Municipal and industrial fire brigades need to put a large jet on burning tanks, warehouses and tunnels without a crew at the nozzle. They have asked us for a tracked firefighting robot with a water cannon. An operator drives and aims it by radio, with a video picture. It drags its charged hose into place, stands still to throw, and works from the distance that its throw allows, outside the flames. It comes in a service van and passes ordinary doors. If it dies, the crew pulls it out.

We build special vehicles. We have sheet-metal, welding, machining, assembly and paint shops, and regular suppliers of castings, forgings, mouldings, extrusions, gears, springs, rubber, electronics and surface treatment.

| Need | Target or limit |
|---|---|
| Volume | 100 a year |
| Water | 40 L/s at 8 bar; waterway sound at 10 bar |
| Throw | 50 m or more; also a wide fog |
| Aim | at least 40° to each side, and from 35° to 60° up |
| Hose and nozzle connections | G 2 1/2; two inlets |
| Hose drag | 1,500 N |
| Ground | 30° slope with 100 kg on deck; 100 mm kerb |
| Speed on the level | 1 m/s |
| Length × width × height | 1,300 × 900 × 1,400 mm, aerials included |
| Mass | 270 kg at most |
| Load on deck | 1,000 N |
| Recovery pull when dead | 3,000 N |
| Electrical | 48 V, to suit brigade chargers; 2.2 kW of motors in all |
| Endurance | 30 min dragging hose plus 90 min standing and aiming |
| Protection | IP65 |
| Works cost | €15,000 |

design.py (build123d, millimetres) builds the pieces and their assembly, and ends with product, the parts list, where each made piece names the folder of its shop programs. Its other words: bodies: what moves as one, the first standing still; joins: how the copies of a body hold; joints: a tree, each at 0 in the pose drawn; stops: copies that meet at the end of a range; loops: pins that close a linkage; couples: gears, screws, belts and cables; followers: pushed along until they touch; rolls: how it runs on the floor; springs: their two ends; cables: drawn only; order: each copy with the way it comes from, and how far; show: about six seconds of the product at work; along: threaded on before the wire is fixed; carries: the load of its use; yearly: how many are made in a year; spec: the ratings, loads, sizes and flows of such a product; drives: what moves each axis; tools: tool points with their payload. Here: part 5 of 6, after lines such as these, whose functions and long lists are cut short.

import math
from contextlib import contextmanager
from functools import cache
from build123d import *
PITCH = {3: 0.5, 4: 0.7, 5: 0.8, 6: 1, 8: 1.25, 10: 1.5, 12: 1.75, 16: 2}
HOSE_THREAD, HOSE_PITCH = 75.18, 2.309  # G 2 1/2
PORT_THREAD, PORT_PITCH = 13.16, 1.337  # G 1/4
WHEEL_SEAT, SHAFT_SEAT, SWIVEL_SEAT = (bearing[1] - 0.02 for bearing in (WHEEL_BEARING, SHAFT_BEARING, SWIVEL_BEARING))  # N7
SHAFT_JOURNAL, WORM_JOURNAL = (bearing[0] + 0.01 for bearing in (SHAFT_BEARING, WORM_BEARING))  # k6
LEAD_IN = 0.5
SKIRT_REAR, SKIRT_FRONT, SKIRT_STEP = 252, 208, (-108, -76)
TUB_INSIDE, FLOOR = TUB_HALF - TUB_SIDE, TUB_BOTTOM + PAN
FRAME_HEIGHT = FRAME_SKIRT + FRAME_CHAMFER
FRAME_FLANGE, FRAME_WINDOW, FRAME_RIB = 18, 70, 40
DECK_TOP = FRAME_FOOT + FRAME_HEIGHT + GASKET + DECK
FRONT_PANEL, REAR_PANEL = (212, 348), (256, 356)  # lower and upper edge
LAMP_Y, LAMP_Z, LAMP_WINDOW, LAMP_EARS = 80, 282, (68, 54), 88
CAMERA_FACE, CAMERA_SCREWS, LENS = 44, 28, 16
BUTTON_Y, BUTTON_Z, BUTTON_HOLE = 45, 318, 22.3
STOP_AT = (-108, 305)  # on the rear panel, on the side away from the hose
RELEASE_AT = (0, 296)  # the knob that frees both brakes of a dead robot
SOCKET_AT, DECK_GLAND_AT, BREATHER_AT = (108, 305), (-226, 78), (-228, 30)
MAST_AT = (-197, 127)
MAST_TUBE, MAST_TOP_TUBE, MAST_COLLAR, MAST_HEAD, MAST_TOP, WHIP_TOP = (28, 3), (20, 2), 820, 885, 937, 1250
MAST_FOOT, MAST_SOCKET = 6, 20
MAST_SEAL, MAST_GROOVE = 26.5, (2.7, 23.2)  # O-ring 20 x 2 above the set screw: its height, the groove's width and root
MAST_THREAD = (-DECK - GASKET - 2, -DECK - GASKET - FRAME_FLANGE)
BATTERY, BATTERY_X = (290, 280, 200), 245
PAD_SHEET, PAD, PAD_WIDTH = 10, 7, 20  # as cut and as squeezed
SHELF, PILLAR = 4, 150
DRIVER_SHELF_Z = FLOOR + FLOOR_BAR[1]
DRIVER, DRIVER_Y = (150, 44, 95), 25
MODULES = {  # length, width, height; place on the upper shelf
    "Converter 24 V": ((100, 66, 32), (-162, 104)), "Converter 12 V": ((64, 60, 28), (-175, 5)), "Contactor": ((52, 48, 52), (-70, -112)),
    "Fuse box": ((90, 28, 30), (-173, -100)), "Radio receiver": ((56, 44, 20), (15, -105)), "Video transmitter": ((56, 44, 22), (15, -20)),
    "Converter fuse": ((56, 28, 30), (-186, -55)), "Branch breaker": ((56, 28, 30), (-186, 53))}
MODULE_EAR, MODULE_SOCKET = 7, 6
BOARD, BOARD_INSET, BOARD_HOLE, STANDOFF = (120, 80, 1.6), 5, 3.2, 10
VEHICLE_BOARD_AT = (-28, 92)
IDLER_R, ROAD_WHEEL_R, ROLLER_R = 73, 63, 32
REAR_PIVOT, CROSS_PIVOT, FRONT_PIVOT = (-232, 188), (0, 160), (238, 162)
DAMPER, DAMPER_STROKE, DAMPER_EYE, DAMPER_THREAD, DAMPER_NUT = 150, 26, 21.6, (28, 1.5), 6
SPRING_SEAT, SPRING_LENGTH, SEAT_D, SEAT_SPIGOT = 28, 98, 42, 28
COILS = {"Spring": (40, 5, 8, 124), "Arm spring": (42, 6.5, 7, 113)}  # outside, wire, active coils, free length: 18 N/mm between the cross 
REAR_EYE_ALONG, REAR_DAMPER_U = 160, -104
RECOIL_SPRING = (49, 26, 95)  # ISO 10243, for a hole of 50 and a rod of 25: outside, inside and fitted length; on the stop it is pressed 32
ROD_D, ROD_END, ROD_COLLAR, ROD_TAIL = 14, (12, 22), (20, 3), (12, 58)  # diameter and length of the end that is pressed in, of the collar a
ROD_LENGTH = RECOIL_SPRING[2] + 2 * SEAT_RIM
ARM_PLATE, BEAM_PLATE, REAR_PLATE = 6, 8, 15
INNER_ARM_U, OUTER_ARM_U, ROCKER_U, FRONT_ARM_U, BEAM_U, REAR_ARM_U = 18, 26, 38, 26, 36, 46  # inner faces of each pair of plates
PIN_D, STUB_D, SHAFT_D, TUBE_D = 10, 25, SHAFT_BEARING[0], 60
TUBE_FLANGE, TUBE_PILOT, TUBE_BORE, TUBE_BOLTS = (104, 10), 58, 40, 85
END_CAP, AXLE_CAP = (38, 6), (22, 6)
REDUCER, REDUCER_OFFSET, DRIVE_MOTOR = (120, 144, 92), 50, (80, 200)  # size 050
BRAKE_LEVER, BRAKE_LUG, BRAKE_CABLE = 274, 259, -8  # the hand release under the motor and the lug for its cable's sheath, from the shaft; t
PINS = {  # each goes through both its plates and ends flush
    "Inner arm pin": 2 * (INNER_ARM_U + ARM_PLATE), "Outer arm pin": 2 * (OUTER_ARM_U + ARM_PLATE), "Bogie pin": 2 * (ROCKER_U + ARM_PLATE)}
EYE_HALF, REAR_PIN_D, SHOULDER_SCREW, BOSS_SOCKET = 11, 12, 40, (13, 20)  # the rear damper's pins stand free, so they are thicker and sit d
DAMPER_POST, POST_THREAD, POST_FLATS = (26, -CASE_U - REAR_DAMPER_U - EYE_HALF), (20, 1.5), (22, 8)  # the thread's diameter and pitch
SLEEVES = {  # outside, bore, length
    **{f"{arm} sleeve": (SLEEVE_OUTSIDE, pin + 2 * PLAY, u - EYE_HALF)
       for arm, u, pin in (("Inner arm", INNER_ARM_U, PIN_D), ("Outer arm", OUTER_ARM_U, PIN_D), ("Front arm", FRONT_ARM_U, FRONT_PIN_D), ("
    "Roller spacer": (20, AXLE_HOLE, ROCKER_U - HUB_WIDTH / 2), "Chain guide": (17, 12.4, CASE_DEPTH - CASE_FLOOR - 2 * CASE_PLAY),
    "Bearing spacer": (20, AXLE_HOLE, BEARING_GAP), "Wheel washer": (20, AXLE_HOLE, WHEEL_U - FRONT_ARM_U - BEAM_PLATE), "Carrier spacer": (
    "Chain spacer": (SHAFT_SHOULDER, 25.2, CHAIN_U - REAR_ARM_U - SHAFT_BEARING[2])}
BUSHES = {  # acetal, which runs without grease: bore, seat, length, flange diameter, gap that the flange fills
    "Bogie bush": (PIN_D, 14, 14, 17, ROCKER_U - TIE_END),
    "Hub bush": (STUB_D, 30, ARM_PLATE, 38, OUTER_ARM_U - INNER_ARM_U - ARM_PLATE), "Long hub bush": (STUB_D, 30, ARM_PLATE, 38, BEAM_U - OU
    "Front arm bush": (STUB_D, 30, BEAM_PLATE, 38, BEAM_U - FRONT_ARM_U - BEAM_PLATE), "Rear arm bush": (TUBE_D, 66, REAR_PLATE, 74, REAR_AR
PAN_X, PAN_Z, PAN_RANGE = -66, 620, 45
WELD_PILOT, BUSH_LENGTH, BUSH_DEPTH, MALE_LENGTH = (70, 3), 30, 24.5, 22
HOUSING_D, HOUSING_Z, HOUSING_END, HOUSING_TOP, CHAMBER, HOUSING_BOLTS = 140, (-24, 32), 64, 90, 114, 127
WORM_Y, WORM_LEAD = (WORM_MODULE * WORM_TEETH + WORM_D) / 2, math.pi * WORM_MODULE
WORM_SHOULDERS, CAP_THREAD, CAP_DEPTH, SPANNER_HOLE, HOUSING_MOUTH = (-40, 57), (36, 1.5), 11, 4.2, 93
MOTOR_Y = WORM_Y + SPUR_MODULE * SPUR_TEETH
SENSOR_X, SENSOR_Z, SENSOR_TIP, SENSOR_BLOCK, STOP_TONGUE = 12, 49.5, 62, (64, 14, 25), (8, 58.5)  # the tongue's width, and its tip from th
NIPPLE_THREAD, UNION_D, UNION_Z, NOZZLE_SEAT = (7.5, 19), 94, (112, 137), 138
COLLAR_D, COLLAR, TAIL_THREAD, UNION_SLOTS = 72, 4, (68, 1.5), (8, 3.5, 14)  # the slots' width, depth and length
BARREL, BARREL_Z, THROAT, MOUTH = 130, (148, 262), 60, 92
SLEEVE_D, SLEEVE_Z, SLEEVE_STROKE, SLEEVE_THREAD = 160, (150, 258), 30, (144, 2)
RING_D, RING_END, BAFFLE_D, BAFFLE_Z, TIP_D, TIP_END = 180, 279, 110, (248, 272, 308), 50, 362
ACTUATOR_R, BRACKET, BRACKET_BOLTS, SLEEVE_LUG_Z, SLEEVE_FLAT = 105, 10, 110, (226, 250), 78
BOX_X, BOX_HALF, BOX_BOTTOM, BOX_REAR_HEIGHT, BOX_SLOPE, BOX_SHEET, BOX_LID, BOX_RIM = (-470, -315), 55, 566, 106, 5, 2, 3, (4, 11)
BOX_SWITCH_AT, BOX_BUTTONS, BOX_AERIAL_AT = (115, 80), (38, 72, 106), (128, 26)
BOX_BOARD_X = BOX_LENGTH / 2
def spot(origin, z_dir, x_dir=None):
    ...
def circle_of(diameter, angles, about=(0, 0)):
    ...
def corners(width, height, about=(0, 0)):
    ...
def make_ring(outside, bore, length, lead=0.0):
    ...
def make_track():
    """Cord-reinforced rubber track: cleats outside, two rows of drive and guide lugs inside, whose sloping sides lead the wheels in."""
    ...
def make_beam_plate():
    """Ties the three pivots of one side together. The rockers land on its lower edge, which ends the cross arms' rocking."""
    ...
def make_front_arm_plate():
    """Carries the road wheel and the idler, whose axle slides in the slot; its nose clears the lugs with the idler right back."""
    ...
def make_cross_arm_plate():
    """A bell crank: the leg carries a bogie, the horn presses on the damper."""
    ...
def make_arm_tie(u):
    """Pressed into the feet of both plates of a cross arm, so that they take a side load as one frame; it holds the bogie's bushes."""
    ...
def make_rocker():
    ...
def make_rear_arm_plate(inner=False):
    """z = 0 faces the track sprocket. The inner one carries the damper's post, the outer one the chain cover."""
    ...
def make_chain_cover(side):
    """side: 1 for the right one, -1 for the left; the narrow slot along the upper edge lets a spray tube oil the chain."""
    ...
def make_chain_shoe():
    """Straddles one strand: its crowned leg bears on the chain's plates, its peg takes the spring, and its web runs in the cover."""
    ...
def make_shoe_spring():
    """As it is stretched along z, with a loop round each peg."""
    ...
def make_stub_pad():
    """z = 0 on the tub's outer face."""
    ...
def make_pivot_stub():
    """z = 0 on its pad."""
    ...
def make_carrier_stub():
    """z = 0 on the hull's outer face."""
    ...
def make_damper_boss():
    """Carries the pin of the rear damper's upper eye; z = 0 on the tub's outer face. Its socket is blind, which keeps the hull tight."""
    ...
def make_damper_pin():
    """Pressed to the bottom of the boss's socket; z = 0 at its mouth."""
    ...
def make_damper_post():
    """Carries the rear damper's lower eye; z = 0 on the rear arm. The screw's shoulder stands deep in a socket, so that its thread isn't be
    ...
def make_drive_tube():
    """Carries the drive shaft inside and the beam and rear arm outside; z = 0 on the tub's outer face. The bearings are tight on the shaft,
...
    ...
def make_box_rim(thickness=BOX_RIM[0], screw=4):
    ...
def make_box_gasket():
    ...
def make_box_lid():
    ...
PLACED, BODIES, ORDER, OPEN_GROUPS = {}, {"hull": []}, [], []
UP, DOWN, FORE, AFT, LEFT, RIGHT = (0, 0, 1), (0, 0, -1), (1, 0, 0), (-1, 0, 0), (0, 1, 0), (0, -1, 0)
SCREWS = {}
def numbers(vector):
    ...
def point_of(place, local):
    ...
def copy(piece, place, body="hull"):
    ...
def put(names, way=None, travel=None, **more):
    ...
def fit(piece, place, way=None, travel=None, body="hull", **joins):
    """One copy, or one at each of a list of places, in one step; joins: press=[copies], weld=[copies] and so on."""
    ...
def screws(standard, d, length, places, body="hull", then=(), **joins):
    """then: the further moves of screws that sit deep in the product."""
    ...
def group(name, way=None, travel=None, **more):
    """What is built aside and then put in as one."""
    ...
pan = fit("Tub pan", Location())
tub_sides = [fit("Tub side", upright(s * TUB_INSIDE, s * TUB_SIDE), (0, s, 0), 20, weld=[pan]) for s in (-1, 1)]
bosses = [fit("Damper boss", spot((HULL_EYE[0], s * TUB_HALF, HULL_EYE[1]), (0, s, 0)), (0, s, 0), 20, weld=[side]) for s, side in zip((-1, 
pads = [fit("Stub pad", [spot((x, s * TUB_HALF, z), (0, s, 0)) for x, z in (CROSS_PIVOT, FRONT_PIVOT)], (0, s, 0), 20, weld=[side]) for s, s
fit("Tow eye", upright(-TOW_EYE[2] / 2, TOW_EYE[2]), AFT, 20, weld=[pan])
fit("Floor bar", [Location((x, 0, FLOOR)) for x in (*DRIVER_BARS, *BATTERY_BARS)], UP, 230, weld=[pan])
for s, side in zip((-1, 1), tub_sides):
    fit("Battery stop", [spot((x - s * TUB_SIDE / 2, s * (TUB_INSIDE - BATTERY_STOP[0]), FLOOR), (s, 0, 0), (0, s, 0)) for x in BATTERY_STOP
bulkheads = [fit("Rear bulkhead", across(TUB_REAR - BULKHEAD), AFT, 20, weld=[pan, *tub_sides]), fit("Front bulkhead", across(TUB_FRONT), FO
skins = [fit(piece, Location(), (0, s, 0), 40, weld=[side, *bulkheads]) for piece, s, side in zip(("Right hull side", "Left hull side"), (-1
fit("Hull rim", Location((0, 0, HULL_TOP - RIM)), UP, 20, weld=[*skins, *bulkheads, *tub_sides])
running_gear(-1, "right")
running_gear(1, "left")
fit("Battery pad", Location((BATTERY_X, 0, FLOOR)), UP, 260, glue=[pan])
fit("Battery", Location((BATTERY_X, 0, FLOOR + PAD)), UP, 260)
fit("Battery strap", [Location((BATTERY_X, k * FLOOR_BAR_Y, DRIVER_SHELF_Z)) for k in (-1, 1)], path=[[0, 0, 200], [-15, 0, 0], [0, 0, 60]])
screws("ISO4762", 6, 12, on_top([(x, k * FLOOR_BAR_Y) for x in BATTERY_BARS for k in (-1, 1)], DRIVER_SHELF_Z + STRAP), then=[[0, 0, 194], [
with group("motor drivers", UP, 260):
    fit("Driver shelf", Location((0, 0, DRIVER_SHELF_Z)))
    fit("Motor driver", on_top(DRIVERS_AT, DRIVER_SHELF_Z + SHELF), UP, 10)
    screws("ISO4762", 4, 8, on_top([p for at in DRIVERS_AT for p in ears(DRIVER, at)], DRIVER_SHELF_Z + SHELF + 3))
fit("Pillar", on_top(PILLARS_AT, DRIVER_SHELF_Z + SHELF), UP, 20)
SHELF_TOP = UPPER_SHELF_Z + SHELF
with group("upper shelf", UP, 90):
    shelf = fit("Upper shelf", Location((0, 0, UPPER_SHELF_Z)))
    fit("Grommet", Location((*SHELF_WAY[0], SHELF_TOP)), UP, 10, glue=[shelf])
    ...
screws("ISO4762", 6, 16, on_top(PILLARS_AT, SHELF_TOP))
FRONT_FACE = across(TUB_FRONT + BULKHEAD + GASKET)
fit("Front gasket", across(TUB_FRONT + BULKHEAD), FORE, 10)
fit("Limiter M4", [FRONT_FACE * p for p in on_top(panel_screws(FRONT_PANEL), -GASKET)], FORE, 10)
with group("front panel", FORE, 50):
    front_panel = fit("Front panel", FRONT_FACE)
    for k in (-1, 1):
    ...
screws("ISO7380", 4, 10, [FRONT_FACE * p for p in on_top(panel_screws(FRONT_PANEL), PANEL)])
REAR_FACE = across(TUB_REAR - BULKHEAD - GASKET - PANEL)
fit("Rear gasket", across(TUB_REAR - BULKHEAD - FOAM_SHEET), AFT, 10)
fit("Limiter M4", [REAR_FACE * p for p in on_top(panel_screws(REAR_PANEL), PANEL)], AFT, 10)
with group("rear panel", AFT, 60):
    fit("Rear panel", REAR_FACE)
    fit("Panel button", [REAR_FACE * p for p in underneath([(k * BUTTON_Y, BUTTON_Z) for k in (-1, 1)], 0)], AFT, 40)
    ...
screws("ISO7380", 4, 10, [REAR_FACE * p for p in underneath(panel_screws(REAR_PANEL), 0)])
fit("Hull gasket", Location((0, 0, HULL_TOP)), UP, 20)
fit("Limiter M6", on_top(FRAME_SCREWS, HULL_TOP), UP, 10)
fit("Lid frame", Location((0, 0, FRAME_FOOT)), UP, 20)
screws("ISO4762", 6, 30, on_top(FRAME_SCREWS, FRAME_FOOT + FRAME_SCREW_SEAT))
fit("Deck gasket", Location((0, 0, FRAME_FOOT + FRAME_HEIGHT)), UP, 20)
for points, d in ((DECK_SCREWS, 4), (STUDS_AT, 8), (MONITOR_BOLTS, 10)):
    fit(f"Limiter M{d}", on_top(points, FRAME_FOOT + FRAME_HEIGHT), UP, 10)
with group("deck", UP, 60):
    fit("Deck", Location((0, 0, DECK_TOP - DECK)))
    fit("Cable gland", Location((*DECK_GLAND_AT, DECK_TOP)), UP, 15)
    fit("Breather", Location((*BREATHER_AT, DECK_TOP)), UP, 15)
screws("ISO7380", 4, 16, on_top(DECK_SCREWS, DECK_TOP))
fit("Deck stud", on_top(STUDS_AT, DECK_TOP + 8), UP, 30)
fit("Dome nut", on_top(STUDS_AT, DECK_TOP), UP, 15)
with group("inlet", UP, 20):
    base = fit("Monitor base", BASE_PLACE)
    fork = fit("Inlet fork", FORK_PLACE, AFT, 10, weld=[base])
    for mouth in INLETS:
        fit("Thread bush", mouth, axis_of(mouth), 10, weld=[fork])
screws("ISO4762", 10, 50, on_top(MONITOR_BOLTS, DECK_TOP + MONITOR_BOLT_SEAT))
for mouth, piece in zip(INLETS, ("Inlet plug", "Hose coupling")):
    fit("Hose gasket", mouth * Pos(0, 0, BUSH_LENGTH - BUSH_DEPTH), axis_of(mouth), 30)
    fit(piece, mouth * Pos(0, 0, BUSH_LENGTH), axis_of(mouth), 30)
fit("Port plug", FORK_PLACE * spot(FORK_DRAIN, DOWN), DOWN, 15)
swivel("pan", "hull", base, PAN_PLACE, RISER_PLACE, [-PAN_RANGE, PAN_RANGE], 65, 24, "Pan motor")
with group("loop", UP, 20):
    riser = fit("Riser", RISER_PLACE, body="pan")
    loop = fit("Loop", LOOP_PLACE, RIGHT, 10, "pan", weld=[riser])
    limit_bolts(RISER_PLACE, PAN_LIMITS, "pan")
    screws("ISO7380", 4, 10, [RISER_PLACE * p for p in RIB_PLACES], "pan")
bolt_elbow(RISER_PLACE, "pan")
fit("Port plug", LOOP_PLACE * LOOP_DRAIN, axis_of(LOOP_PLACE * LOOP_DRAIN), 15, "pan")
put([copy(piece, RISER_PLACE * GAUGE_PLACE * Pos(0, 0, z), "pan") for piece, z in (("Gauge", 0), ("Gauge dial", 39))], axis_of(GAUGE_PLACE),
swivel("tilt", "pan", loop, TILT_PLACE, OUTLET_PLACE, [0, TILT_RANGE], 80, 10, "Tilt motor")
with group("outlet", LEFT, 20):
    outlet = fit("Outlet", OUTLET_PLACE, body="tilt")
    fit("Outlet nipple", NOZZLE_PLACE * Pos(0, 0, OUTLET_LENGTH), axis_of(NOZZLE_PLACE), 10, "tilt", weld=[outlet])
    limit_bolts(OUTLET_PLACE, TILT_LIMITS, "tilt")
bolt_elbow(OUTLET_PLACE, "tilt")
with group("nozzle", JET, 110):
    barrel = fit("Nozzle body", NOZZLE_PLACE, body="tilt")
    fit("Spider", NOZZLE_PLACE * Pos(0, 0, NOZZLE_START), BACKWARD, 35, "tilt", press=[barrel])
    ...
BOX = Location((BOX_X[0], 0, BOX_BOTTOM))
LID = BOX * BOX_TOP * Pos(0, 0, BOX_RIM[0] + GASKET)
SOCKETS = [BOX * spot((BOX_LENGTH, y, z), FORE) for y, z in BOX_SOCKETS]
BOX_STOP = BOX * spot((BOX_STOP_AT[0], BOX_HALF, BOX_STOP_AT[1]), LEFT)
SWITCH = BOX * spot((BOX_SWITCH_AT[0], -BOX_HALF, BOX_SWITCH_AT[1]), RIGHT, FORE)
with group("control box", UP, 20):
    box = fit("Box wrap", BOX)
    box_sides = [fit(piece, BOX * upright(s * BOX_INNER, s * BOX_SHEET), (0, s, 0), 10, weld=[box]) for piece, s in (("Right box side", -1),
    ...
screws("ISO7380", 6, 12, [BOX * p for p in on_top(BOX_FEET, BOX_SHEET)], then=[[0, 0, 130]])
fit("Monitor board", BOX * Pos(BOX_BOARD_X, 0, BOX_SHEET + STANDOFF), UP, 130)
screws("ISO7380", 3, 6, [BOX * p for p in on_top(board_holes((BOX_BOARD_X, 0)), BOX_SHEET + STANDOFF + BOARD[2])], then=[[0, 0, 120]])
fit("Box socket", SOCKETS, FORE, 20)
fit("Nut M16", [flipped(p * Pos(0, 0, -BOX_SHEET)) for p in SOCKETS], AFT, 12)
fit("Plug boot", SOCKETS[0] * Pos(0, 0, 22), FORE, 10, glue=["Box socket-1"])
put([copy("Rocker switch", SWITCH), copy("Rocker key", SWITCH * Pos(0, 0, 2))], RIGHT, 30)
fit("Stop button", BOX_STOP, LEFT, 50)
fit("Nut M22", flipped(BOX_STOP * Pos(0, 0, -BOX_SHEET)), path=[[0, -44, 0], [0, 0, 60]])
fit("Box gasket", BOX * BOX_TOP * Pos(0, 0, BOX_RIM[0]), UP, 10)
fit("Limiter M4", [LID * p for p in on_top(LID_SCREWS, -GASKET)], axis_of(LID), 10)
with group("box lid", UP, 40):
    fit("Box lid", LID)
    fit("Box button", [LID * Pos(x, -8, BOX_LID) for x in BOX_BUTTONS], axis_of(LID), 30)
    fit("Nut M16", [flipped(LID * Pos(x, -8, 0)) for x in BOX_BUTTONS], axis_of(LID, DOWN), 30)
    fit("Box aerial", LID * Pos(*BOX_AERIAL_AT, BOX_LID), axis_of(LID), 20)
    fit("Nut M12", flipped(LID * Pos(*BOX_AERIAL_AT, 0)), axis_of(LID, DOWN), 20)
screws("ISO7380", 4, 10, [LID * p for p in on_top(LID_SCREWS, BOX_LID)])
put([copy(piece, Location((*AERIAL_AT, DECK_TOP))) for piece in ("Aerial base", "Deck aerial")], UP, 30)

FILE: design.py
with group("mast", UP, 30):
    foot = fit("Mast foot", Location((*MAST_AT, DECK_TOP)))
    lower = fit("Mast tube", Location((*MAST_AT, DECK_TOP + MAST_FOOT)), UP, 30, glue=[foot])
    fit("Mast collar", Location((*MAST_AT, MAST_COLLAR)), UP, 20, glue=[lower])
    fit("Mast seal", Location((*MAST_AT, MAST_COLLAR + MAST_SEAL)), UP, 15)
    upper = fit("Mast top tube", Location((*MAST_AT, MAST_HEAD + MAST_SOCKET - MAST_TOP_TUBE_LENGTH)), UP, 160)
    screws("ISO4026", 5, 8, [spot((MAST_AT[0] + MAST_TOP_TUBE[0] / 2 + 8, MAST_AT[1], MAST_COLLAR + 21), FORE)])
    fit("Mast head", Location((*MAST_AT, MAST_HEAD)), UP, 30, glue=[upper])
    put([copy(piece, Location((*MAST_AT, MAST_TOP))) for piece in ("Whip base", "Whip")], UP, 20)

# ================================================================ electrics
# 48 V, 60 Ah battery, 125 A fuse: through the 150 A contactor to both motor drivers (25 A rated, limited to 50 A each) and the 15 A fuse of the 24 V converter (11 A), all on wire that bears 125 A;
#   through a 5 A branch fuse and the main button to the 12 V converter; the charging socket has a 15 A branch fuse. The fuses are reached through the rear panel.
# 24 V, 20 A, behind the contactor, all through the branch breaker, which trips before the converter sags: 2 A to each spring brake (1 A, on its driver's brake output),
#   and 15 A through deck gland, socket and rocker switch to the monitor board.
# 12 V, 10 A: the vehicle board, which behind its 5 A fuse switches the lamps (1 A each) and the contactor's coil, feeds camera and video transmitter, and gives the receiver 5 V.
# Track motors: each has a phase cable and a brake and encoder cable to its driver; the drivers take CAN from the vehicle board.
# Pan motor (limited to 7 A), tilt motor (5 A), nozzle actuator (2 A): each has its own fuse and an H-bridge that senses its current on the monitor board, whose plug bears 30 A;
#   encoders and limit switches go to the board's inputs in the same cables.
# Stop buttons: both in series with the contactor's coil, so that either cuts all five drives and drops the brakes; the one on the box has two cores of the deck cable.
# Without power, the release knob holds both brakes off through two Bowden cables, and the robot can be towed.
CABLES = []
PLUS, MINUS, DARK, PALE = "red rubber", "black rubber", "dark grey plastic", "#d9dad6 plastic"
PLUG_EDGE, PLUG_PITCH = 33, 19
VEHICLE_PLUGS = {name: ((k % 5 - 2) * PLUG_PITCH, PLUG_EDGE * (1 if k < 5 else -1))
                 for k, name in enumerate(("supply", "lamp button", "stop", "left lamp", "right lamp", "left driver", "right driver", "coil", "receiver", "video"))}
MONITOR_PLUGS = {"supply": (3, -PLUG_EDGE), "buttons": (-38, -PLUG_EDGE), "radio": (-38, PLUG_EDGE), "tilt": (26, -PLUG_EDGE), "pan": (26, PLUG_EDGE)}


def cable(d, finish, turns, bodies="hull"):
    """Runs from the first point to the last and rounds each turn between them; bodies: one for all points, or one for each."""
    turns = [Vector(p) for p in turns]
    bodies = [bodies] * len(turns) if isinstance(bodies, str) else bodies
    legs = [b - a for a, b in zip(turns, turns[1:])]
    bends = [0, *[math.tan(math.radians(a.get_angle(b)) / 2) for a, b in zip(legs, legs[1:])], 0]
    through = [(bodies[0], turns[0], legs[0])]
    for k, turn in enumerate(turns[1:-1], 1):
        radius = 0.97 * min(legs[i].length / (bends[i] + bends[i + 1]) for i in (k - 1, k))
        radius, come, go = radius if finish == PALE else min(radius, 4 * d), legs[k - 1].normalized(), legs[k].normalized()
        apex = turn + (go - come).normalized() * radius * (math.hypot(1, bends[k]) - 1)
        through += [(bodies[k], turn - come * radius * bends[k], come), (bodies[k], apex, come + go), (bodies[k], turn + go * radius * bends[k], go)]
    through.append((bodies[-1], turns[-1], legs[-1]))
    CABLES.append({"d": d, "finish": finish, "through": [[body, numbers(p), numbers(way.normalized())] for body, p, way in through]})


def arch(d, finish, a, b, top):
    cable(d, finish, [a, (*a[:2], top), (*b[:2], top), b])


def terminal(module, along):
    (length, width, height), (x, y) = MODULES[module]
    return (x + along, y, SHELF_TOP + height + MODULE_SOCKET)


def plug(name):
    return (VEHICLE_BOARD_AT[0] + VEHICLE_PLUGS[name][0], VEHICLE_BOARD_AT[1] + VEHICLE_PLUGS[name][1], SHELF_TOP + STANDOFF + BOARD[2])


def from_rear(d, finish, start, x, top, end):
    cable(d, finish, [start, (x, *start[1:]), (x, start[1], top), (*end[:2], top), end])


def to_lid(d, finish, start, z, *onward):
    """Lies in a loop, so that the lid can be lifted 300 and the plug reached."""
    turn, aside = start[0] + 160, math.copysign(7 * d, onward[0][1] - start[1])
    cable(d, finish, [start, (*start[:2], z), (turn, start[1], z), (turn, start[1] + aside, z), (*onward[0][:2], z), *onward])


BATTERY_TOP = FLOOR + PAD + BATTERY[2] + 16
arch(8, PLUS, (BATTERY_X - 115, -14, BATTERY_TOP), terminal("Fuse box", 27), 378)
arch(8, MINUS, (BATTERY_X - 115, 14, BATTERY_TOP), terminal("Fuse box", 18), 388)
arch(8, PLUS, terminal("Fuse box", -27), terminal("Contactor", 14), 381)
arch(6.5, PLUS, terminal("Contactor", -10), terminal("Converter fuse", 12), 374)
arch(5, PLUS, terminal("Converter fuse", -12), terminal("Converter 24 V", -28), 358)
arch(7, DARK, terminal("Converter 24 V", 28), terminal("Branch breaker", -15), 355)
arch(6.5, MINUS, terminal("Fuse box", -19), terminal("Converter 24 V", -21), 353)
for (x, y), side in zip(DRIVERS_AT, ("right", "left")):
    s, top = y / DRIVER_Y, DRIVER_SHELF_Z + SHELF + DRIVER[2] + MODULE_SOCKET
    motor_y, motor_z, motor_end = s * (TUB_INSIDE - REDUCER[2] / 2), REAR_PIVOT[1] + REDUCER_OFFSET, REAR_PIVOT[0] + REDUCER[0] / 2 + DRIVE_MOTOR[1] + 20
    arch(6.5, PLUS, terminal("Contactor", 1 - 4 * s), (x - 28, y, top), 382 + 4 * s)
    arch(6.5, MINUS, terminal("Fuse box", 4 * s - 7), (x - 18, y, top), 360 + 4 * s)
    arch(4, DARK, terminal("Branch breaker", 3 * s - 3), (x - 6, y, top), 350 - 2 * s)
    arch(3, DARK, plug(f"{side} driver"), (x + 8 - 4 * s, y, top), 330 - 8 * s)
    cable(10, DARK, [(x + 44, y, top), (x + 44, y, top + 35), (motor_end + 36, y, top + 35), (motor_end + 36, motor_y, motor_z), (motor_end, motor_y, motor_z)])
    cable(6, DARK, [(x + 30, y, top), (x + 30, y, top + 21), (x + 42, motor_y - s * 62, top + 21), (x + 42, motor_y - s * (DRIVE_MOTOR[0] / 2 - 1), top + 21)])
    knob, lever = Vector(point_of(REAR_FACE, (RELEASE_AT[0] + 3 * s, RELEASE_AT[1], 30))), Vector(REAR_PIVOT[0] + BRAKE_LEVER - 2, motor_y, REAR_PIVOT[1] + BRAKE_CABLE)
    cable(5, DARK, [knob, knob + Vector(17, 0, 0), (-200, 71 * s, 255), (-100, 71 * s, lever.Z), lever - Vector(80, 0, 0), lever])
    arch(4, DARK, plug(f"{side} lamp"), point_of(FRONT_FACE, (s * LAMP_Y, LAMP_Z + LAMP_WINDOW[1] / 2 + 3, -20)), 350)
BUTTON_BACK = [point_of(REAR_FACE, (y, BUTTON_Z, 30)) for y in (-BUTTON_Y - 3, -BUTTON_Y + 3, BUTTON_Y)]
from_rear(4, DARK, BUTTON_BACK[0], -262, 392, terminal("Fuse box", 10))
from_rear(4, DARK, BUTTON_BACK[1], -262, 350, terminal("Converter 12 V", -16))
from_rear(3, DARK, BUTTON_BACK[2], -262, 342, plug("lamp button"))
from_rear(6, DARK, point_of(REAR_FACE, (*SOCKET_AT, 24)), -262, 395, terminal("Fuse box", 4))
arch(5, DARK, terminal("Converter 12 V", 16), plug("supply"), 358)
from_rear(4, DARK, point_of(REAR_FACE, (*STOP_AT, 42)), -255, 356, plug("stop"))
from_rear(3, DARK, point_of(REAR_FACE, (STOP_AT[0] + 5, STOP_AT[1], 42)), -248, 346, terminal("Branch breaker", 17))
arch(3, DARK, plug("coil"), terminal("Contactor", -16), 365)
arch(4, DARK, plug("receiver"), terminal("Radio receiver", -10), 342)
arch(4, DARK, plug("video"), terminal("Video transmitter", 0), 338)
arch(3, DARK, point_of(FRONT_FACE, (0, LAMP_Z + CAMERA_FACE / 2, -21)), terminal("Video transmitter", 14), 351)
arch(3, DARK, point_of(FRONT_FACE, (5, LAMP_Z + CAMERA_FACE / 2, -21)), plug("video"), 351)
to_lid(3, MINUS, terminal("Video transmitter", -14), 393, (*AERIAL_AT, DECK_TOP - 22))

to_lid(3, MINUS, terminal("Radio receiver", 10), 372, (*MAST_AT, MAST_TOP - 14))
SUPPLY_PLUG, PAN_PLUG, BOOT_END = (Vector(point_of(SOCKETS[k], (0, 0, z))) for k, z in ((2, 22), (1, 22), (0, 72)))
to_lid(8, DARK, terminal("Branch breaker", 10), 366, (*DECK_GLAND_AT, 545), SUPPLY_PLUG + Vector(42, 0, 0), SUPPLY_PLUG)

# the monitor: the two pale cables hang in a loop that lets it pan, and the second in another that lets it tilt
PAN_MOTOR_GLAND = Vector(PAN_X - MOTOR_Y - MONITOR_MOTOR[0] / 2, PAN_PLUG.Y + 24, PAN_PLUG.Z)
cable(6, DARK, [PAN_PLUG, PAN_PLUG + Vector(26, 0, 0), PAN_MOTOR_GLAND - Vector(26, 0, 0), PAN_MOTOR_GLAND])
for x in (-SENSOR_X, SENSOR_X):
    switch, over_motor = (x, SENSOR_TIP + 33, SENSOR_Z), (x, MOTOR_Y, SENSOR_Z)
    cable(3, DARK, [point_of(PAN_PLACE, p) for p in (switch, over_motor, (x, MOTOR_Y, MONITOR_MOTOR[0] / 2 - 1))])
    cable(3, DARK, [point_of(TILT_PLACE, p) for p in (switch, over_motor, (x, MOTOR_Y, MONITOR_MOTOR[0] / 2 - 1))], "pan")
HANGING = [(-224, -88, 600), (-186, -136, 510), (-120, -156, 456), (-33, -166, 438), (62, -168, 458)]
TILT_MOTOR_GLAND = Vector(point_of(TILT_PLACE, (-28, MOTOR_Y, 1 - MONITOR_MOTOR[0] / 2)))
cable(6, PALE, [BOOT_END + Vector(0, 0, 3), BOOT_END + Vector(19, 0, 3), *[Vector(p) + Vector(3, 0, 7) for p in HANGING], (127, -172, 538), (134, -170, 630), TILT_MOTOR_GLAND + Vector(-14, -38, 0), TILT_MOTOR_GLAND], ["hull"] * 5 + ["pan"] * 6)
cable(6, PALE, [BOOT_END + Vector(0, 0, -3), BOOT_END + Vector(19, 0, -3), *HANGING, (145, -116, 452), (214, -64, 502), *[point_of(NOZZLE_PLACE, (x, -ACTUATOR_R, BARREL_Z[0] - 40)) for x in (-46, -18)]], ["hull"] * 5 + ["pan"] * 3 + ["tilt"] * 3)


# inside the control box
def box_plug(name, rise=0):
    return point_of(BOX, (BOX_BOARD_X + MONITOR_PLUGS[name][0], MONITOR_PLUGS[name][1], BOX_SHEET + STANDOFF + BOARD[2] + rise))


SWITCH_TABS = [Vector(point_of(SWITCH, (x, 0, -20))) for x in (-6, 6)]
for socket, name in zip(SOCKETS, ("tilt", "pan")):
    back = point_of(socket, (0, 0, -10))
    cable(6, DARK, [back, (*box_plug(name)[:2], back[2]), box_plug(name)])
back = Vector(point_of(SOCKETS[2], (0, 0, -10)))
cable(4, DARK, [back, back + Vector(-14, 0, 0), back + Vector(-18, 6, 28), SWITCH_TABS[1] + Vector(0, 26, 0), SWITCH_TABS[1]])
stop_back = Vector(point_of(BOX_STOP, (0, 0, -42)))
cable(3, DARK, [back + Vector(0, -4, 0), back + Vector(-14, -4, 0), back + Vector(-18, -8, 28), stop_back + Vector(20, -18, -4), stop_back + Vector(0, -13, 0), stop_back])
cable(4, DARK, [SWITCH_TABS[0], SWITCH_TABS[0] + Vector(0, 16, 0), box_plug("supply", 40), box_plug("supply")])
for x in BOX_BUTTONS:
    cable(2, DARK, [point_of(LID, (x, -8, BOX_LID - 22)), point_of(LID, (x, -8, -34)), box_plug("buttons", 25), box_plug("buttons")])
cable(2, MINUS, [point_of(LID, (*BOX_AERIAL_AT, BOX_LID - 8)), point_of(LID, (*BOX_AERIAL_AT, -25)), box_plug("radio", 40), box_plug("radio")])

# ================================================================ materials and finishes
S235, S355, C45, CR_MO, STAINLESS = "mild steel S235", "structural steel S355", "steel C45", "alloy steel 42CrMo4", "stainless steel 304"
ALUMINIUM, SHEET_ALUMINIUM, A356, BRONZE, ACETAL, EPDM, FOAM = "aluminium 6061-T6", "aluminium 5052-H32", "aluminium A356", "phosphor bronze", "acetal (POM)", "rubber EPDM", "foam"
RED, HULL_RED, BLUE, WHITE, GREY, BLACK = "#d8141f paint", "#b01c2a paint", "#2078cc paint", "#f0f3f2 paint", "#9a9d9a paint", "#17181a paint"
ZINC, NICKEL, BLACKENED, STEEL, BRIGHT, ANODISED, RUBBER, BLACK_PLASTIC = "zinc steel", "nickel steel", "blackened steel", "stainless steel", "aluminium", "#17181a anodised", "black rubber", "black plastic"
RED_ANODISED, BOLT_STEEL = "#c0281e anodised", "bolt steel 23MnB4"
PIECES = {}


def made(piece, material, finish, **more):
    PIECES[piece] = {"folder": piece.lower().replace(" ", "_"), "material": material, "finish": finish, **more}


def bought(piece, what, finish, grams=None, **more):
    PIECES[piece] = {"bought": what, "finish": finish, **({"grams": grams} if grams else {}), **more}


def male(d, pitch, start, end):
    start, end = (p if isinstance(p, tuple) else (0, 0, p) for p in (start, end))
    return {"male": True, "d": d, "pitch": pitch, "from": start, "to": end}


def female(*thread):
    return {**male(*thread), "male": False}


def copies(piece, shape):
    return [shape.moved(place) for place in PLACED[piece]]


for piece, (standard, d, length) in SCREWS.items():
    if standard == "ISO7380-2":
        bought(piece, f"flanged button head screw ISO 7380-2 M{d} x {length}", BLACKENED, {6: 4, 8: 9}[d], material=STAINLESS, threads=[male(d, PITCH[d], 0, -length)])
    elif d > 10:  # class 8.8, inside the hull
        bought(piece, f"{standard} M{d}x{length}", ZINC, material=BOLT_STEEL)
    else:
        bought(piece, f"{standard} M{d}x{length}", BLACKENED if standard == "ISO10642" else STEEL, material=STAINLESS)
made("Tub pan", S235, BLUE)
made("Tub side", S235, BLUE)
made("Floor bar", S235, BLUE)
made("Battery stop", S235, BLUE)
made("Stub pad", S235, BLUE)
made("Tow eye", S355, BLUE)
made("Rear bulkhead", S235, HULL_RED)
made("Front bulkhead", S235, HULL_RED)
made("Right hull side", S235, HULL_RED)
made("Left hull side", S235, HULL_RED)
made("Hull rim", S235, HULL_RED)
made("Lid frame", A356, HULL_RED, threads=[female(d, PITCH[d], (*p, FRAME_HEIGHT), (*p, FRAME_HEIGHT - FRAME_FLANGE)) for d, p in ((16, MAST_AT), (8, STUDS_AT[0]), (8, STUDS_AT[1]))])
made("Deck", ALUMINIUM, HULL_RED)
made("Front panel", SHEET_ALUMINIUM, HULL_RED)
made("Rear panel", SHEET_ALUMINIUM, HULL_RED)
made("Front gasket", FOAM, RUBBER)
made("Rear gasket", FOAM, RUBBER)
made("Hull gasket", FOAM, RUBBER)
made("Deck gasket", FOAM, RUBBER)
made("Battery pad", FOAM, RUBBER)
made("Box gasket", FOAM, RUBBER)
made("Camera gasket", FOAM, RUBBER)
made("Gear gasket", FOAM, RUBBER)
made("Hose gasket", EPDM, RUBBER)
made("Battery strap", S235, ZINC)
made("Driver shelf", SHEET_ALUMINIUM, BRIGHT)
made("Upper shelf", SHEET_ALUMINIUM, BRIGHT)
made("Vehicle board", "FR4", "green plastic")
made("Monitor board", "FR4", "green plastic")
made("Beam plate", S355, WHITE)
made("Front arm plate", S355, WHITE)
made("Cross arm plate", S355, WHITE)
made("Rocker", S355, WHITE)
made("Rear arm plate", ALUMINIUM, WHITE)
made("Inner rear arm plate", ALUMINIUM, WHITE, threads=[female(*POST_THREAD, (REAR_EYE_ALONG, 0, REAR_PLATE), (REAR_EYE_ALONG, 0, 0))])
made("Right chain cover", ALUMINIUM, WHITE)
made("Left chain cover", ALUMINIUM, WHITE)
made("Pivot stub", C45, NICKEL)
made("Drive tube", C45, NICKEL)
made("Carrier stub", CR_MO, ZINC)
made("Damper boss", S355, BLUE)
made("Damper pin", CR_MO, NICKEL)
made("Damper post", C45, ZINC, threads=[male(*POST_THREAD, -3, 0.5 - REAR_PLATE)])
made("Drive shaft", CR_MO, BLACKENED)
made("Sprocket axle", CR_MO, ZINC)
made("Roller axle", CR_MO, ZINC)
made("Road wheel axle", CR_MO, ZINC)
made("Idler axle", CR_MO, ZINC)
made("Guide rod", STAINLESS, STEEL, threads=[male(ROD_TAIL[0], PITCH[12], ROD_LENGTH + ROD_TAIL[1], ROD_LENGTH + 4)])
made("Spring seat", ALUMINIUM, ANODISED)
made("Spring post", C45, ZINC)
made("Beam post", C45, ZINC)
made("Front arm post", C45, ZINC)
made("Inner arm tie", C45, ZINC)
made("Outer arm tie", C45, ZINC)
made("Track sprocket", "aluminium 7075-T6", ANODISED)
made("Idler", ALUMINIUM, ANODISED)
made("Road wheel", ALUMINIUM, ANODISED)
made("Roller", ALUMINIUM, ANODISED)
made("End cap", ALUMINIUM, ANODISED)
made("Axle cap", STAINLESS, STEEL)
made("Arm post", ALUMINIUM, BRIGHT)
made("Inner arm pin", CR_MO, NICKEL)
made("Outer arm pin", CR_MO, NICKEL)
made("Front arm pin", CR_MO, NICKEL)
made("Bogie pin", CR_MO, NICKEL)
made("Beam pin", CR_MO, NICKEL)
made("Inner arm sleeve", ALUMINIUM, BRIGHT)
made("Outer arm sleeve", ALUMINIUM, BRIGHT)
made("Front arm sleeve", ALUMINIUM, RED_ANODISED)
made("Beam sleeve", ALUMINIUM, RED_ANODISED)
made("Roller spacer", STAINLESS, STEEL)
made("Bearing spacer", STAINLESS, STEEL)
made("Wheel washer", STAINLESS, STEEL)
made("Carrier spacer", STAINLESS, STEEL)
made("Chain spacer", STAINLESS, STEEL)
made("Bogie bush", ACETAL, BLACK_PLASTIC)
made("Hub bush", ACETAL, BLACK_PLASTIC)
made("Long hub bush", ACETAL, BLACK_PLASTIC)
made("Front arm bush", ACETAL, BLACK_PLASTIC)
made("Rear arm bush", ACETAL, BLACK_PLASTIC)
made("Spring", "spring steel", ZINC)
made("Arm spring", "spring steel", ZINC)
made("Chain guide", ACETAL, BLACK_PLASTIC)
made("Chain shoe", ACETAL, BLACK_PLASTIC)
made("Monitor base", A356, RED)
made("Inlet fork", A356, RED)
made("Riser", A356, RED)
made("Loop", A356, RED)
made("Outlet", A356, RED)
made("Thread bush", ALUMINIUM, RED, threads=[female(HOSE_THREAD, HOSE_PITCH, BUSH_LENGTH, BUSH_LENGTH - BUSH_DEPTH + 4)])
made("Outlet nipple", ALUMINIUM, RED, threads=[male(HOSE_THREAD, HOSE_PITCH, *NIPPLE_THREAD)])
made("Inlet plug", ALUMINIUM, BRIGHT, threads=[male(HOSE_THREAD, HOSE_PITCH, -4, -MALE_LENGTH)])
made("Swivel housing", ALUMINIUM, RED, threads=[female(*CAP_THREAD, (-HOUSING_END, WORM_Y, 0), (CAP_DEPTH - HOUSING_END, WORM_Y, 0))])
made("Gear box", ALUMINIUM, RED)
made("Gear cover", SHEET_ALUMINIUM, RED)
made("Sensor block", ALUMINIUM, RED, threads=[female(8, 1, *[(k * SENSOR_X, i * SENSOR_BLOCK[1] / 2, SENSOR_Z - HOUSING_Z[1]) for i in (1, -1)]) for k in (-1, 1)])
made("Spigot", STAINLESS, STEEL)
made("Seal sleeve", STAINLESS, STEEL)
made("Worm", CR_MO, ZINC)
made("Spur gear", C45, BLACKENED)
made("Worm cap", ALUMINIUM, ANODISED, threads=[male(*CAP_THREAD, -3, -9.5)])
made("Nozzle body", ALUMINIUM, ANODISED, threads=[female(*TAIL_THREAD, NOZZLE_SEAT, NOZZLE_START - 3)])
made("Nozzle tail", STAINLESS, STEEL, threads=[male(*TAIL_THREAD, NOZZLE_START, NOZZLE_SEAT - 1)])
made("Union nut", ALUMINIUM, ANODISED, threads=[female(HOSE_THREAD, HOSE_PITCH, UNION_Z[0], UNION_RELIEF)])
made("Spider", STAINLESS, STEEL)
made("Stem", STAINLESS, STEEL, threads=[male(12, PITCH[12], STEM_Z[0], NOZZLE_START + 4), male(12, PITCH[12], STEM_Z[3], BAFFLE_Z[2] - 6)])
made("Baffle", ALUMINIUM, BRIGHT)
made("Nozzle tip", ALUMINIUM, BRIGHT, threads=[female(12, PITCH[12], BAFFLE_Z[2], BAFFLE_Z[2] + 22)])
made("Pattern sleeve", ALUMINIUM, ANODISED, threads=[male(*SLEEVE_THREAD, SLEEVE_Z[1] + 3.5, SLEEVE_Z[1] + 11)])
made("Fog ring", ALUMINIUM, BRIGHT, threads=[female(*SLEEVE_THREAD, SLEEVE_Z[1], SLEEVE_Z[1] + 9)])
made("Sleeve lug", ALUMINIUM, ANODISED)
made("Actuator bracket", ALUMINIUM, ANODISED)
made("Box wrap", SHEET_ALUMINIUM, GREY)
made("Right box side", SHEET_ALUMINIUM, GREY)
made("Left box side", SHEET_ALUMINIUM, GREY)
made("Box rim", SHEET_ALUMINIUM, GREY)
made("Box lid", SHEET_ALUMINIUM, GREY)
made("Mast foot", ALUMINIUM, ANODISED, threads=[male(16, PITCH[16], *MAST_THREAD)])
made("Mast tube", ALUMINIUM, ANODISED)
made("Mast top tube", ALUMINIUM, ANODISED)
made("Mast collar", ALUMINIUM, ANODISED)
made("Mast head", ALUMINIUM, ANODISED, threads=[female(12, PITCH[12], MAST_TOP - MAST_HEAD, MAST_TOP - MAST_HEAD - WHIP_THREAD)])
bought("Track", "rubber track 150 x 60 x 39, aramid cord", RUBBER, 8500, material="rubber NR")
bought("Damper body", "oil damper for a coil spring, 150 between eyes, stroke 26", BLACK, 130, threads=[male(*DAMPER_THREAD, 16, SPRING_SEAT + 10)])
bought("Damper rod", "oil damper for a coil spring, 150 between eyes, stroke 26", BRIGHT, 90)
bought("Rear damper body", "oil damper for a coil spring, 150 between eyes of 12, stroke 26, with bump stop", BLACK, 140, threads=[male(*DAMPER_THREAD, 16, SPRING_SEAT + 10)])
bought("Rear damper rod", "oil damper for a coil spring, 150 between eyes of 12, stroke 26, with bump stop", BRIGHT, 100)
bought("Recoil spring", "die spring ISO 10243, medium load, 50 x 115, free length 115, 106 N/mm", "dark grey paint", 500, material="spring steel")
bought("Shoe spring", "stainless extension spring 1 x 10, free length 30, 0.86 N/mm, with two loops", STEEL, 3, material="stainless spring steel 301")
bought("Preload nut", "spring preload ring M28 x 1.5", BLACK, 12, threads=[female(*DAMPER_THREAD, 0, DAMPER_NUT)])
bought("Chain", "roller chain 10B-1, simplex, 40 pitches", "steel", 600, material="steel")
bought("Chain wheel", "sprocket 10B-1, 15 teeth, bore 25, keyway 8, hub faced to 20", "steel", 430, material=C45)
bought("Gear motor", "brushless gear motor 48 V 1000 W at 3000 rpm, 4500 rpm at most, hypoid reducer 30:1 size 050, spring brake 24 V with hand release, encoder", "dark grey paint", 11500, threads=[female(8, PITCH[8], (*p, k * REDUCER[2] / 2), (*p, k * (REDUCER[2] / 2 - 16))) for p in circle_of(TUBE_BOLTS, range(0, 360, 90)) for k in (-1, 1)])
bought("Gear motor hollow shaft", "brushless gear motor 48 V 1000 W at 3000 rpm, 4500 rpm at most, hypoid reducer 30:1 size 050, spring brake 24 V with hand release, encoder", "steel", 600, threads=[female(6, 1, tuple(COLLAR_SCREW.position), tuple((COLLAR_SCREW * Pos(0, 0, -8)).position))])
bought("Wheel bearing inner ring", "BEARING 6002", "steel")
bought("Wheel bearing outer ring", "BEARING 6002", "steel")
bought("Shaft bearing inner ring", "BEARING 6005", "steel")
bought("Shaft bearing outer ring", "BEARING 6005", "steel")
bought("Worm bearing inner ring", "BEARING 6201", "steel")
bought("Worm bearing outer ring", "BEARING 6201", "steel")
bought("Swivel bearing inner ring", "stainless sealed ball bearing 61914, 70 x 100 x 16", "steel", 125)
bought("Swivel bearing outer ring", "stainless sealed ball bearing 61914, 70 x 100 x 16", "steel", 215)
bought("Shaft seal", "radial shaft seal 25 x 47 x 7, double lip", RUBBER, 12, material="rubber NBR")
bought("Worm seal", "radial shaft seal 12 x 22 x 7, double lip", RUBBER, 3, material="rubber NBR")
bought("Worm wheel", "throated worm wheel, module 2, 54 teeth, for a right-hand single-start worm of 24, centres 66, bore 70 H7 with keyway 6", "bronze", 850, material=BRONZE)  # a throat takes a hob of the worm's own size
bought("Shaft circlip", "external circlip DIN 471 25 x 1.2", BLACKENED, 2, material="spring steel", flexible=True)
bought("Bore circlip", "internal circlip DIN 472 47 x 1.75", BLACKENED, 7, material="spring steel", flexible=True)
bought("Tube circlip", "stainless external circlip DIN 471 60 x 2", STEEL, 13, material="stainless spring steel 301", flexible=True)
bought("Spigot circlip", "stainless external circlip DIN 471 70 x 2.5", STEEL, 22, material="stainless spring steel 301", flexible=True)
bought("Spigot seal", "ORING 65x3", RUBBER, material=EPDM)
bought("Barrel seal", "ORING 125x3", RUBBER, material=EPDM)
bought("Mast seal", "ORING 20x2", RUBBER, material=EPDM)
bought("Guide band", "PTFE guide strip 10 x 1.5, cut to length", "dark grey plastic", 13, material="PTFE", flexible=True)
bought("Long key", "parallel key DIN 6885 A 8 x 7 x 50", "steel", material=C45)
bought("Wheel key", "parallel key DIN 6885 A 6 x 6 x 18", "steel", material=C45)
bought("Small key", "parallel key DIN 6885 A 4 x 4 x 14", "steel", material=C45)
bought("Short key", "parallel key DIN 6885 B 8 x 7 x 18", "steel", material=C45)
bought("Shoulder screw", "shoulder screw 12 x 40, M10, ISO 7379, 12.9, zinc flake coated", "zinc flake steel", 58, material="alloy steel 12.9", threads=[male(10, PITCH[10], -3, -16)])
bought("Grease nipple", "grease nipple M6, DIN 71412 C, 90 degrees", ZINC, 8, threads=[male(6, PITCH[6], 0, -5.5)])
bought("Limiter M4", "stainless spacer ring 4.5 x 8 x 2", STEEL, material=STAINLESS)
bought("Limiter M6", "stainless spacer ring 6.6 x 12 x 2", STEEL, material=STAINLESS)
bought("Limiter M8", "stainless spacer ring 9 x 16 x 2", STEEL, material=STAINLESS)
bought("Limiter M10", "stainless spacer ring 11 x 20 x 2", STEEL, material=STAINLESS)
bought("Stub washer", "hardened clamping washer DIN 6340, 17 x 45 x 6", BLACKENED, 64)
bought("Carrier washer", "hardened clamping washer DIN 6340, 13 x 35 x 5", BLACKENED, 33)
bought("Gear washer", "mudguard washer 4.3 x 16 x 1.5", ZINC, 2)
bought("Lock nut", "ISO7040 M12", STEEL)
bought("Stem nut", "ISO4032 M12", STEEL)
bought("Nut M3", "ISO4032 M3", STEEL)
bought("Dome nut", "DIN1587 M8", STEEL)
bought("Deck stud", "ROD M8x30", STEEL)
bought("Nut M22", "panel nut M22 x 1", STEEL, threads=[female(22, 1, 0, 4)])
bought("Nut M16", "panel nut M16 x 1", STEEL, threads=[female(16, 1, 0, 3)])
bought("Nut M12", "panel nut M12 x 1", STEEL, threads=[female(12, 1, 0, 3)])
bought("Nut M8", "panel nut M8 x 1", STEEL, threads=[female(8, 1, 0, 4)])
bought("Pillar", "hexagon standoff M6 x 150, male and female", ZINC, 100, threads=[male(6, 1, 0, -14), female(6, 1, PILLAR, PILLAR - 14)])
bought("Standoff", "hexagon standoff M3 x 10, male and female", "brass", 2, threads=[male(3, 0.5, 0, -6), female(3, 0.5, STANDOFF, STANDOFF - 7)])
bought("Battery", "lithium battery pack 48 V 60 Ah with protection board, thermistor and two sunk handles", "dark blue plastic", 27000)
bought("Motor driver", "brushless servo driver 48 V, 30 A, 80 A peak, CAN, brake output 24 V", BLACK, 800)
bought("Converter 24 V", "DC converter 48 V to 24 V 20 A", BRIGHT, 520)
bought("Converter 12 V", "DC converter 48 V to 12 V 10 A", BRIGHT, 280)
bought("Contactor", "DC contactor 48 V 150 A with precharge, coil 12 V", BLACK_PLASTIC, 400)
bought("Fuse box", "fuse box 58 V with minus bar, main fuse 125 A, branch fuses 15 A and 5 A", BLACK_PLASTIC, 150)
bought("Converter fuse", "fuse holder with blade fuse 58 V 15 A", BLACK_PLASTIC, 50)
bought("Branch breaker", "electronic circuit breaker 24 V, channels 15 A, 2 A and 2 A, trips in 10 ms, with minus and through terminals", GREY, 90)
bought("Radio receiver", "radio control receiver 5 V, serial output", GREY, 90)
bought("Video transmitter", "video transmitter 12 V 6 W", BLACK, 130)
bought("Lamp", "LED work lamp 12 V 12 W, flush", "chrome", 220, threads=[female(4, 0.7, (k * LAMP_EARS / 2, 0, 0), (k * LAMP_EARS / 2, 0, -8)) for k in (-1, 1)])
bought("Lamp glass", "LED work lamp 12 V 12 W, flush", "clear", 18, material="glass")
bought("Camera", "sealed camera 12 V 2 W", BLACK, 80, threads=[female(4, 0.7, (*p, 0), (*p, -9)) for p in corners(CAMERA_SCREWS, CAMERA_SCREWS)])
bought("Panel button", "latching push button 22 mm, 48 V 5 A, IP67", "#2a5fc0 plastic", 40, threads=[male(22, 1, 0, -14)])
bought("Charging socket", "charging socket 22 mm with cap, 58 V 15 A, IP67", STEEL, 45, threads=[male(22, 1, 0, -14)])
bought("Stop button", "emergency stop button 22 mm, head 40, twist release, 1 NC, 48 V 6 A", "red plastic", 60, threads=[male(22, 1, 0, -14)])
bought("Release knob", "pull knob with twist lock for two Bowden cables, 22 mm, sealed", BLACK_PLASTIC, 70, threads=[male(22, 1, 0, -14)])
bought("Cable gland", "sealed cable gland M16 x 1.5, cable 5 to 10", BLACK_PLASTIC, 12, threads=[male(16, 1.5, 0, -8)])
bought("Breather", "membrane vent plug M12 x 1.5, IP68", BLACK_PLASTIC, 3, threads=[male(12, 1.5, 0, -10)])
bought("Grommet", "edge grommet strip for sheet of 4", RUBBER, 4, material=EPDM)
bought("Box socket", "circular socket with keyed plug, 16 mm, 24 V 15 A, IP67", "white plastic", 30, threads=[male(16, 1, 0, -10)])
bought("Plug boot", "cable boot for a 16 mm plug", "#1fa58f plastic", 8)
bought("Box button", "push button 16 mm, 24 V 2 A, IP65", STEEL, 15, threads=[male(16, 1, 0, -10)])
bought("Rocker switch", "lit rocker switch 22 x 30, 24 V 20 A, IP65", BLACK_PLASTIC, 14)
bought("Rocker key", "lit rocker switch 22 x 30, 24 V 20 A, IP65", "red plastic", 2)
bought("Box aerial", "stub aerial 433 MHz, M12 foot", BLACK_PLASTIC, 20, threads=[male(12, 1, 0, -8)])
bought("Aerial base", "rod aerial 2.4 GHz, M12 foot", "chrome", 35, threads=[male(12, PITCH[12], 0, -22)])
bought("Deck aerial", "rod aerial 2.4 GHz, M12 foot", BLACK_PLASTIC, 10)
bought("Whip base", "whip aerial 900 MHz, M12 foot", "chrome", 70, threads=[male(12, PITCH[12], 0, -14)])
bought("Whip", "whip aerial 900 MHz, M12 foot", BLACK_PLASTIC, 25)
bought("Hose coupling", "fire hose claw coupling 65 mm, male thread G2-1/2", "#aab0b8 paint", 620, material=ALUMINIUM, threads=[male(HOSE_THREAD, HOSE_PITCH, 0, -MALE_LENGTH)])
bought("Port plug", "screw plug DIN 908 G 1/4 with seal", STEEL, 16, material=STAINLESS, threads=[male(PORT_THREAD, PORT_PITCH, 0, -11)])
bought("Gauge", "stainless manometer 63 mm, glycerine filled, 16 bar, rear stem G 1/4", "chrome", 150, material=STAINLESS, threads=[male(PORT_THREAD, PORT_PITCH, 0, -11)])
bought("Gauge dial", "stainless manometer 63 mm, glycerine filled, 16 bar, rear stem G 1/4", WHITE, 5)
bought("Pan motor", "DC gear motor 24 V 90 W, 216 rpm, 3.1 N m, encoder", BLACK, 1700, threads=[female(5, PITCH[5], (*p, 0), (*p, -12)) for p in GEAR_BOX_BOLTS])
bought("Pan motor shaft", "DC gear motor 24 V 90 W, 216 rpm, 3.1 N m, encoder", "steel", 40, threads=[female(4, 0.7, WORM_END - HOUSING_END, WORM_END - HOUSING_END - 10)])
bought("Tilt motor", "DC gear motor 24 V 60 W, 90 rpm, 3.8 N m, encoder", BLACK, 1700, threads=[female(5, PITCH[5], (*p, 0), (*p, -12)) for p in GEAR_BOX_BOLTS])
bought("Tilt motor shaft", "DC gear motor 24 V 60 W, 90 rpm, 3.8 N m, encoder", "steel", 40, threads=[female(4, 0.7, WORM_END - HOUSING_END, WORM_END - HOUSING_END - 10)])
bought("Limit switch", "inductive proximity switch M8 x 1, range 3, 24 V", STEEL, 15, threads=[male(8, 1, 2, 28)])
bought("Actuator", "linear actuator 24 V 25 W, 500 N, 7 mm/s, stroke 30, end switches", BLACK, 650, threads=[female(4, 0.7, (*p, 0), (*p, 10)) for p in corners(36, 36)])
bought("Actuator rod", "linear actuator 24 V 25 W, 500 N, 7 mm/s, stroke 30, end switches", STEEL, 70, threads=[female(6, 1, SLEEVE_LUG_Z[0] - BARREL_Z[0], SLEEVE_LUG_Z[0] - BARREL_Z[0] - 14)])

if __name__ == "__main__":
    assembly = Compound(children=[
        *copies("Tub pan", make_tub_pan()),  # Tub pan
        *copies("Tub side", make_tub_side()),  # Tub side
        *copies("Floor bar", make_floor_bar()),  # Floor bar
        *copies("Battery stop", make_battery_stop()),  # Battery stop
        *copies("Stub pad", make_stub_pad()),  # Stub pad
        *copies("Tow eye", make_tow_eye()),  # Tow eye
        *copies("Rear bulkhead", make_bulkhead(SKIRT_REAR, REAR_PANEL)),  # Rear bulkhead
        *copies("Front bulkhead", make_bulkhead(SKIRT_FRONT, FRONT_PANEL)),  # Front bulkhead
        *copies("Right hull side", make_hull_side(-1)),  # Right hull side
        *copies("Left hull side", make_hull_side(1)),  # Left hull side
        *copies("Hull rim", make_rim()),  # Hull rim
        *copies("Lid frame", make_lid_frame()),  # Lid frame
        *copies("Deck", make_deck()),  # Deck
        *copies("Front panel", make_front_panel()),  # Front panel
        *copies("Rear panel", make_rear_panel()),  # Rear panel
        *copies("Front gasket", make_panel_gasket(FRONT_PANEL)),  # Front gasket
        *copies("Rear gasket", make_panel_gasket(REAR_PANEL)),  # Rear gasket
        *copies("Hull gasket", make_hull_gasket()),  # Hull gasket
        *copies("Deck gasket", make_deck_gasket()),  # Deck gasket
        *copies("Battery pad", make_battery_pad()),  # Battery pad
        *copies("Box gasket", make_box_gasket()),  # Box gasket
        *copies("Camera gasket", make_camera_gasket()),  # Camera gasket
        *copies("Gear gasket", make_gear_gasket()),  # Gear gasket
        *copies("Hose gasket", make_hose_gasket()),  # Hose gasket
        *copies("Battery strap", make_battery_strap()),  # Battery strap
        *copies("Driver shelf", make_driver_shelf()),  # Driver shelf
        *copies("Upper shelf", make_upper_shelf()),  # Upper shelf
        *copies("Vehicle board", make_board()),  # Vehicle board
        *copies("Monitor board", make_board()),  # Monitor board
        *copies("Beam plate", make_beam_plate()),  # Beam plate
        *copies("Front arm plate", make_front_arm_plate()),  # Front arm plate
        *copies("Cross arm plate", make_cross_arm_plate()),  # Cross arm plate
        *copies("Rocker", make_rocker()),  # Rocker
        *copies("Rear arm plate", make_rear_arm_plate()),  # Rear arm plate
        *copies("Inner rear arm plate", make_rear_arm_plate(inner=True)),  # Inner rear arm plate
        *copies("Right chain cover", make_chain_cover(1)),  # Right chain cover
        *copies("Left chain cover", make_chain_cover(-1)),  # Left chain cover
        *copies("Pivot stub", make_pivot_stub()),  # Pivot stub
        *copies("Drive tube", make_drive_tube()),  # Drive tube
        *copies("Carrier stub", make_carrier_stub()),  # Carrier stub
        *copies("Damper boss", make_damper_boss()),  # Damper boss
        *copies("Damper pin", make_damper_pin()),  # Damper pin
        *copies("Damper post", make_damper_post()),  # Damper post
        *copies("Drive shaft", make_drive_shaft()),  # Drive shaft
        *copies("Sprocket axle", make_sprocket_axle()),  # Sprocket axle
        *copies("Roller axle", make_roller_axle()),  # Roller axle
        *copies("Road wheel axle", make_road_wheel_axle()),  # Road wheel axle
        *copies("Idler axle", make_idler_axle()),  # Idler axle
        *copies("Guide rod", make_guide_rod()),  # Guide rod
        *copies("Spring seat", make_spring_seat()),  # Spring seat
        *copies("Spring post", make_spring_post()),  # Spring post
        *copies("Beam post", make_post(BEAM_U)),  # Beam post
        *copies("Front arm post", make_post(FRONT_ARM_U)),  # Front arm post
        *copies("Inner arm tie", make_arm_tie(INNER_ARM_U)),  # Inner arm tie
        *copies("Outer arm tie", make_arm_tie(OUTER_ARM_U)),  # Outer arm tie
        *copies("Track sprocket", make_track_sprocket()),  # Track sprocket
        *copies("Idler", make_wheel(IDLER_R)),  # Idler
        *copies("Road wheel", make_wheel(ROAD_WHEEL_R)),  # Road wheel
        *copies("Roller", make_roller()),  # Roller
        *copies("End cap", make_cap(*END_CAP)),  # End cap
        *copies("Axle cap", make_cap(*AXLE_CAP)),  # Axle cap
        *copies("Arm post", make_arm_post()),  # Arm post
        *copies("Inner arm pin", make_pin(PINS["Inner arm pin"])),  # Inner arm pin
        *copies("Outer arm pin", make_pin(PINS["Outer arm pin"])),  # Outer arm pin
        *copies("Front arm pin", make_front_pin(FRONT_ARM_U)),  # Front arm pin
        *copies("Bogie pin", make_pin(PINS["Bogie pin"])),  # Bogie pin
        *copies("Beam pin", make_front_pin(BEAM_U)),  # Beam pin
        *copies("Inner arm sleeve", make_sleeve(*SLEEVES["Inner arm sleeve"])),  # Inner arm sleeve
        *copies("Outer arm sleeve", make_sleeve(*SLEEVES["Outer arm sleeve"])),  # Outer arm sleeve
        *copies("Front arm sleeve", make_sleeve(*SLEEVES["Front arm sleeve"])),  # Front arm sleeve
        *copies("Beam sleeve", make_sleeve(*SLEEVES["Beam sleeve"])),  # Beam sleeve
        *copies("Roller spacer", make_sleeve(*SLEEVES["Roller spacer"])),  # Roller spacer
        *copies("Bearing spacer", make_sleeve(*SLEEVES["Bearing spacer"])),  # Bearing spacer
        *copies("Wheel washer", make_sleeve(*SLEEVES["Wheel washer"])),  # Wheel washer
        *copies("Carrier spacer", make_sleeve(*SLEEVES["Carrier spacer"])),  # Carrier spacer
        *copies("Chain spacer", make_sleeve(*SLEEVES["Chain spacer"])),  # Chain spacer
        *copies("Bogie bush", make_bush(*BUSHES["Bogie bush"])),  # Bogie bush
        *copies("Hub bush", make_bush(*BUSHES["Hub bush"])),  # Hub bush
        *copies("Long hub bush", make_bush(*BUSHES["Long hub bush"])),  # Long hub bush
        *copies("Front arm bush", make_bush(*BUSHES["Front arm bush"])),  # Front arm bush
        *copies("Rear arm bush", make_bush(*BUSHES["Rear arm bush"])),  # Rear arm bush
        *copies("Spring", make_spring(*COILS["Spring"])),  # Spring
        *copies("Arm spring", make_spring(*COILS["Arm spring"])),  # Arm spring
        *copies("Chain guide", make_sleeve(*SLEEVES["Chain guide"])),  # Chain guide
        *copies("Chain shoe", make_chain_shoe()),  # Chain shoe
        *copies("Monitor base", make_monitor_base()),  # Monitor base
        *copies("Inlet fork", make_inlet_fork()),  # Inlet fork
        *copies("Riser", make_riser()),  # Riser
        *copies("Loop", make_loop()),  # Loop
        *copies("Outlet", make_outlet()),  # Outlet
        *copies("Thread bush", make_thread_bush()),  # Thread bush
        *copies("Outlet nipple", make_outlet_nipple()),  # Outlet nipple
        *copies("Inlet plug", make_inlet_plug()),  # Inlet plug
        *copies("Swivel housing", make_swivel_housing()),  # Swivel housing
        *copies("Gear box", make_gear_box()),  # Gear box
        *copies("Gear cover", make_gear_cover()),  # Gear cover
        *copies("Sensor block", make_sensor_block()),  # Sensor block
        *copies("Spigot", make_spigot()),  # Spigot
        *copies("Seal sleeve", make_seal_sleeve()),  # Seal sleeve
        *copies("Worm", make_worm()),  # Worm
        *copies("Spur gear", make_spur_gear()),  # Spur gear
        *copies("Worm cap", make_worm_cap()),  # Worm cap
        *copies("Nozzle body", make_nozzle_body()),  # Nozzle body
        *copies("Nozzle tail", make_nozzle_tail()),  # Nozzle tail
        *copies("Union nut", make_union_nut()),  # Union nut
        *copies("Spider", make_spider()),  # Spider
        *copies("Stem", make_stem()),  # Stem
        *copies("Baffle", make_baffle()),  # Baffle
        *copies("Nozzle tip", make_nozzle_tip()),  # Nozzle tip
        *copies("Pattern sleeve", make_pattern_sleeve()),  # Pattern sleeve
        *copies("Fog ring", make_fog_ring()),  # Fog ring
        *copies("Sleeve lug", make_sleeve_lug()),  # Sleeve lug
        *copies("Actuator bracket", make_actuator_bracket()),  # Actuator bracket
        *copies("Box wrap", make_box_wrap()),  # Box wrap
        *copies("Right box side", make_box_side(switched=True)),  # Right box side
        *copies("Left box side", make_box_side(switched=False)),  # Left box side
        *copies("Box rim", make_box_rim()),  # Box rim
        *copies("Box lid", make_box_lid()),  # Box lid
        *copies("Mast foot", make_mast_foot()),  # Mast foot
        *copies("Mast tube", make_mast_tube(MAST_TUBE, MAST_TUBE_LENGTH)),  # Mast tube
        *copies("Mast top tube", make_mast_tube(MAST_TOP_TUBE, MAST_TOP_TUBE_LENGTH, LEAD_IN)),  # Mast top tube
        *copies("Mast collar", make_mast_collar()),  # Mast collar
        *copies("Mast head", make_mast_head()),  # Mast head
        *copies("Track", make_track()),  # Track
        *copies("Damper body", make_damper_body(PIN_D)),  # Damper body
        *copies("Damper rod", make_damper_rod(PIN_D)),  # Damper rod
        *copies("Rear damper body", make_damper_body(REAR_PIN_D)),  # Rear damper body
        *copies("Rear damper rod", make_damper_rod(REAR_PIN_D)),  # Rear damper rod
        *copies("Recoil spring", make_ring(*RECOIL_SPRING)),  # Recoil spring
        *copies("Shoe spring", make_shoe_spring()),  # Shoe spring
        *copies("Preload nut", make_ring(SEAT_D, DAMPER_THREAD[0], DAMPER_NUT, LEAD_IN)),  # Preload nut
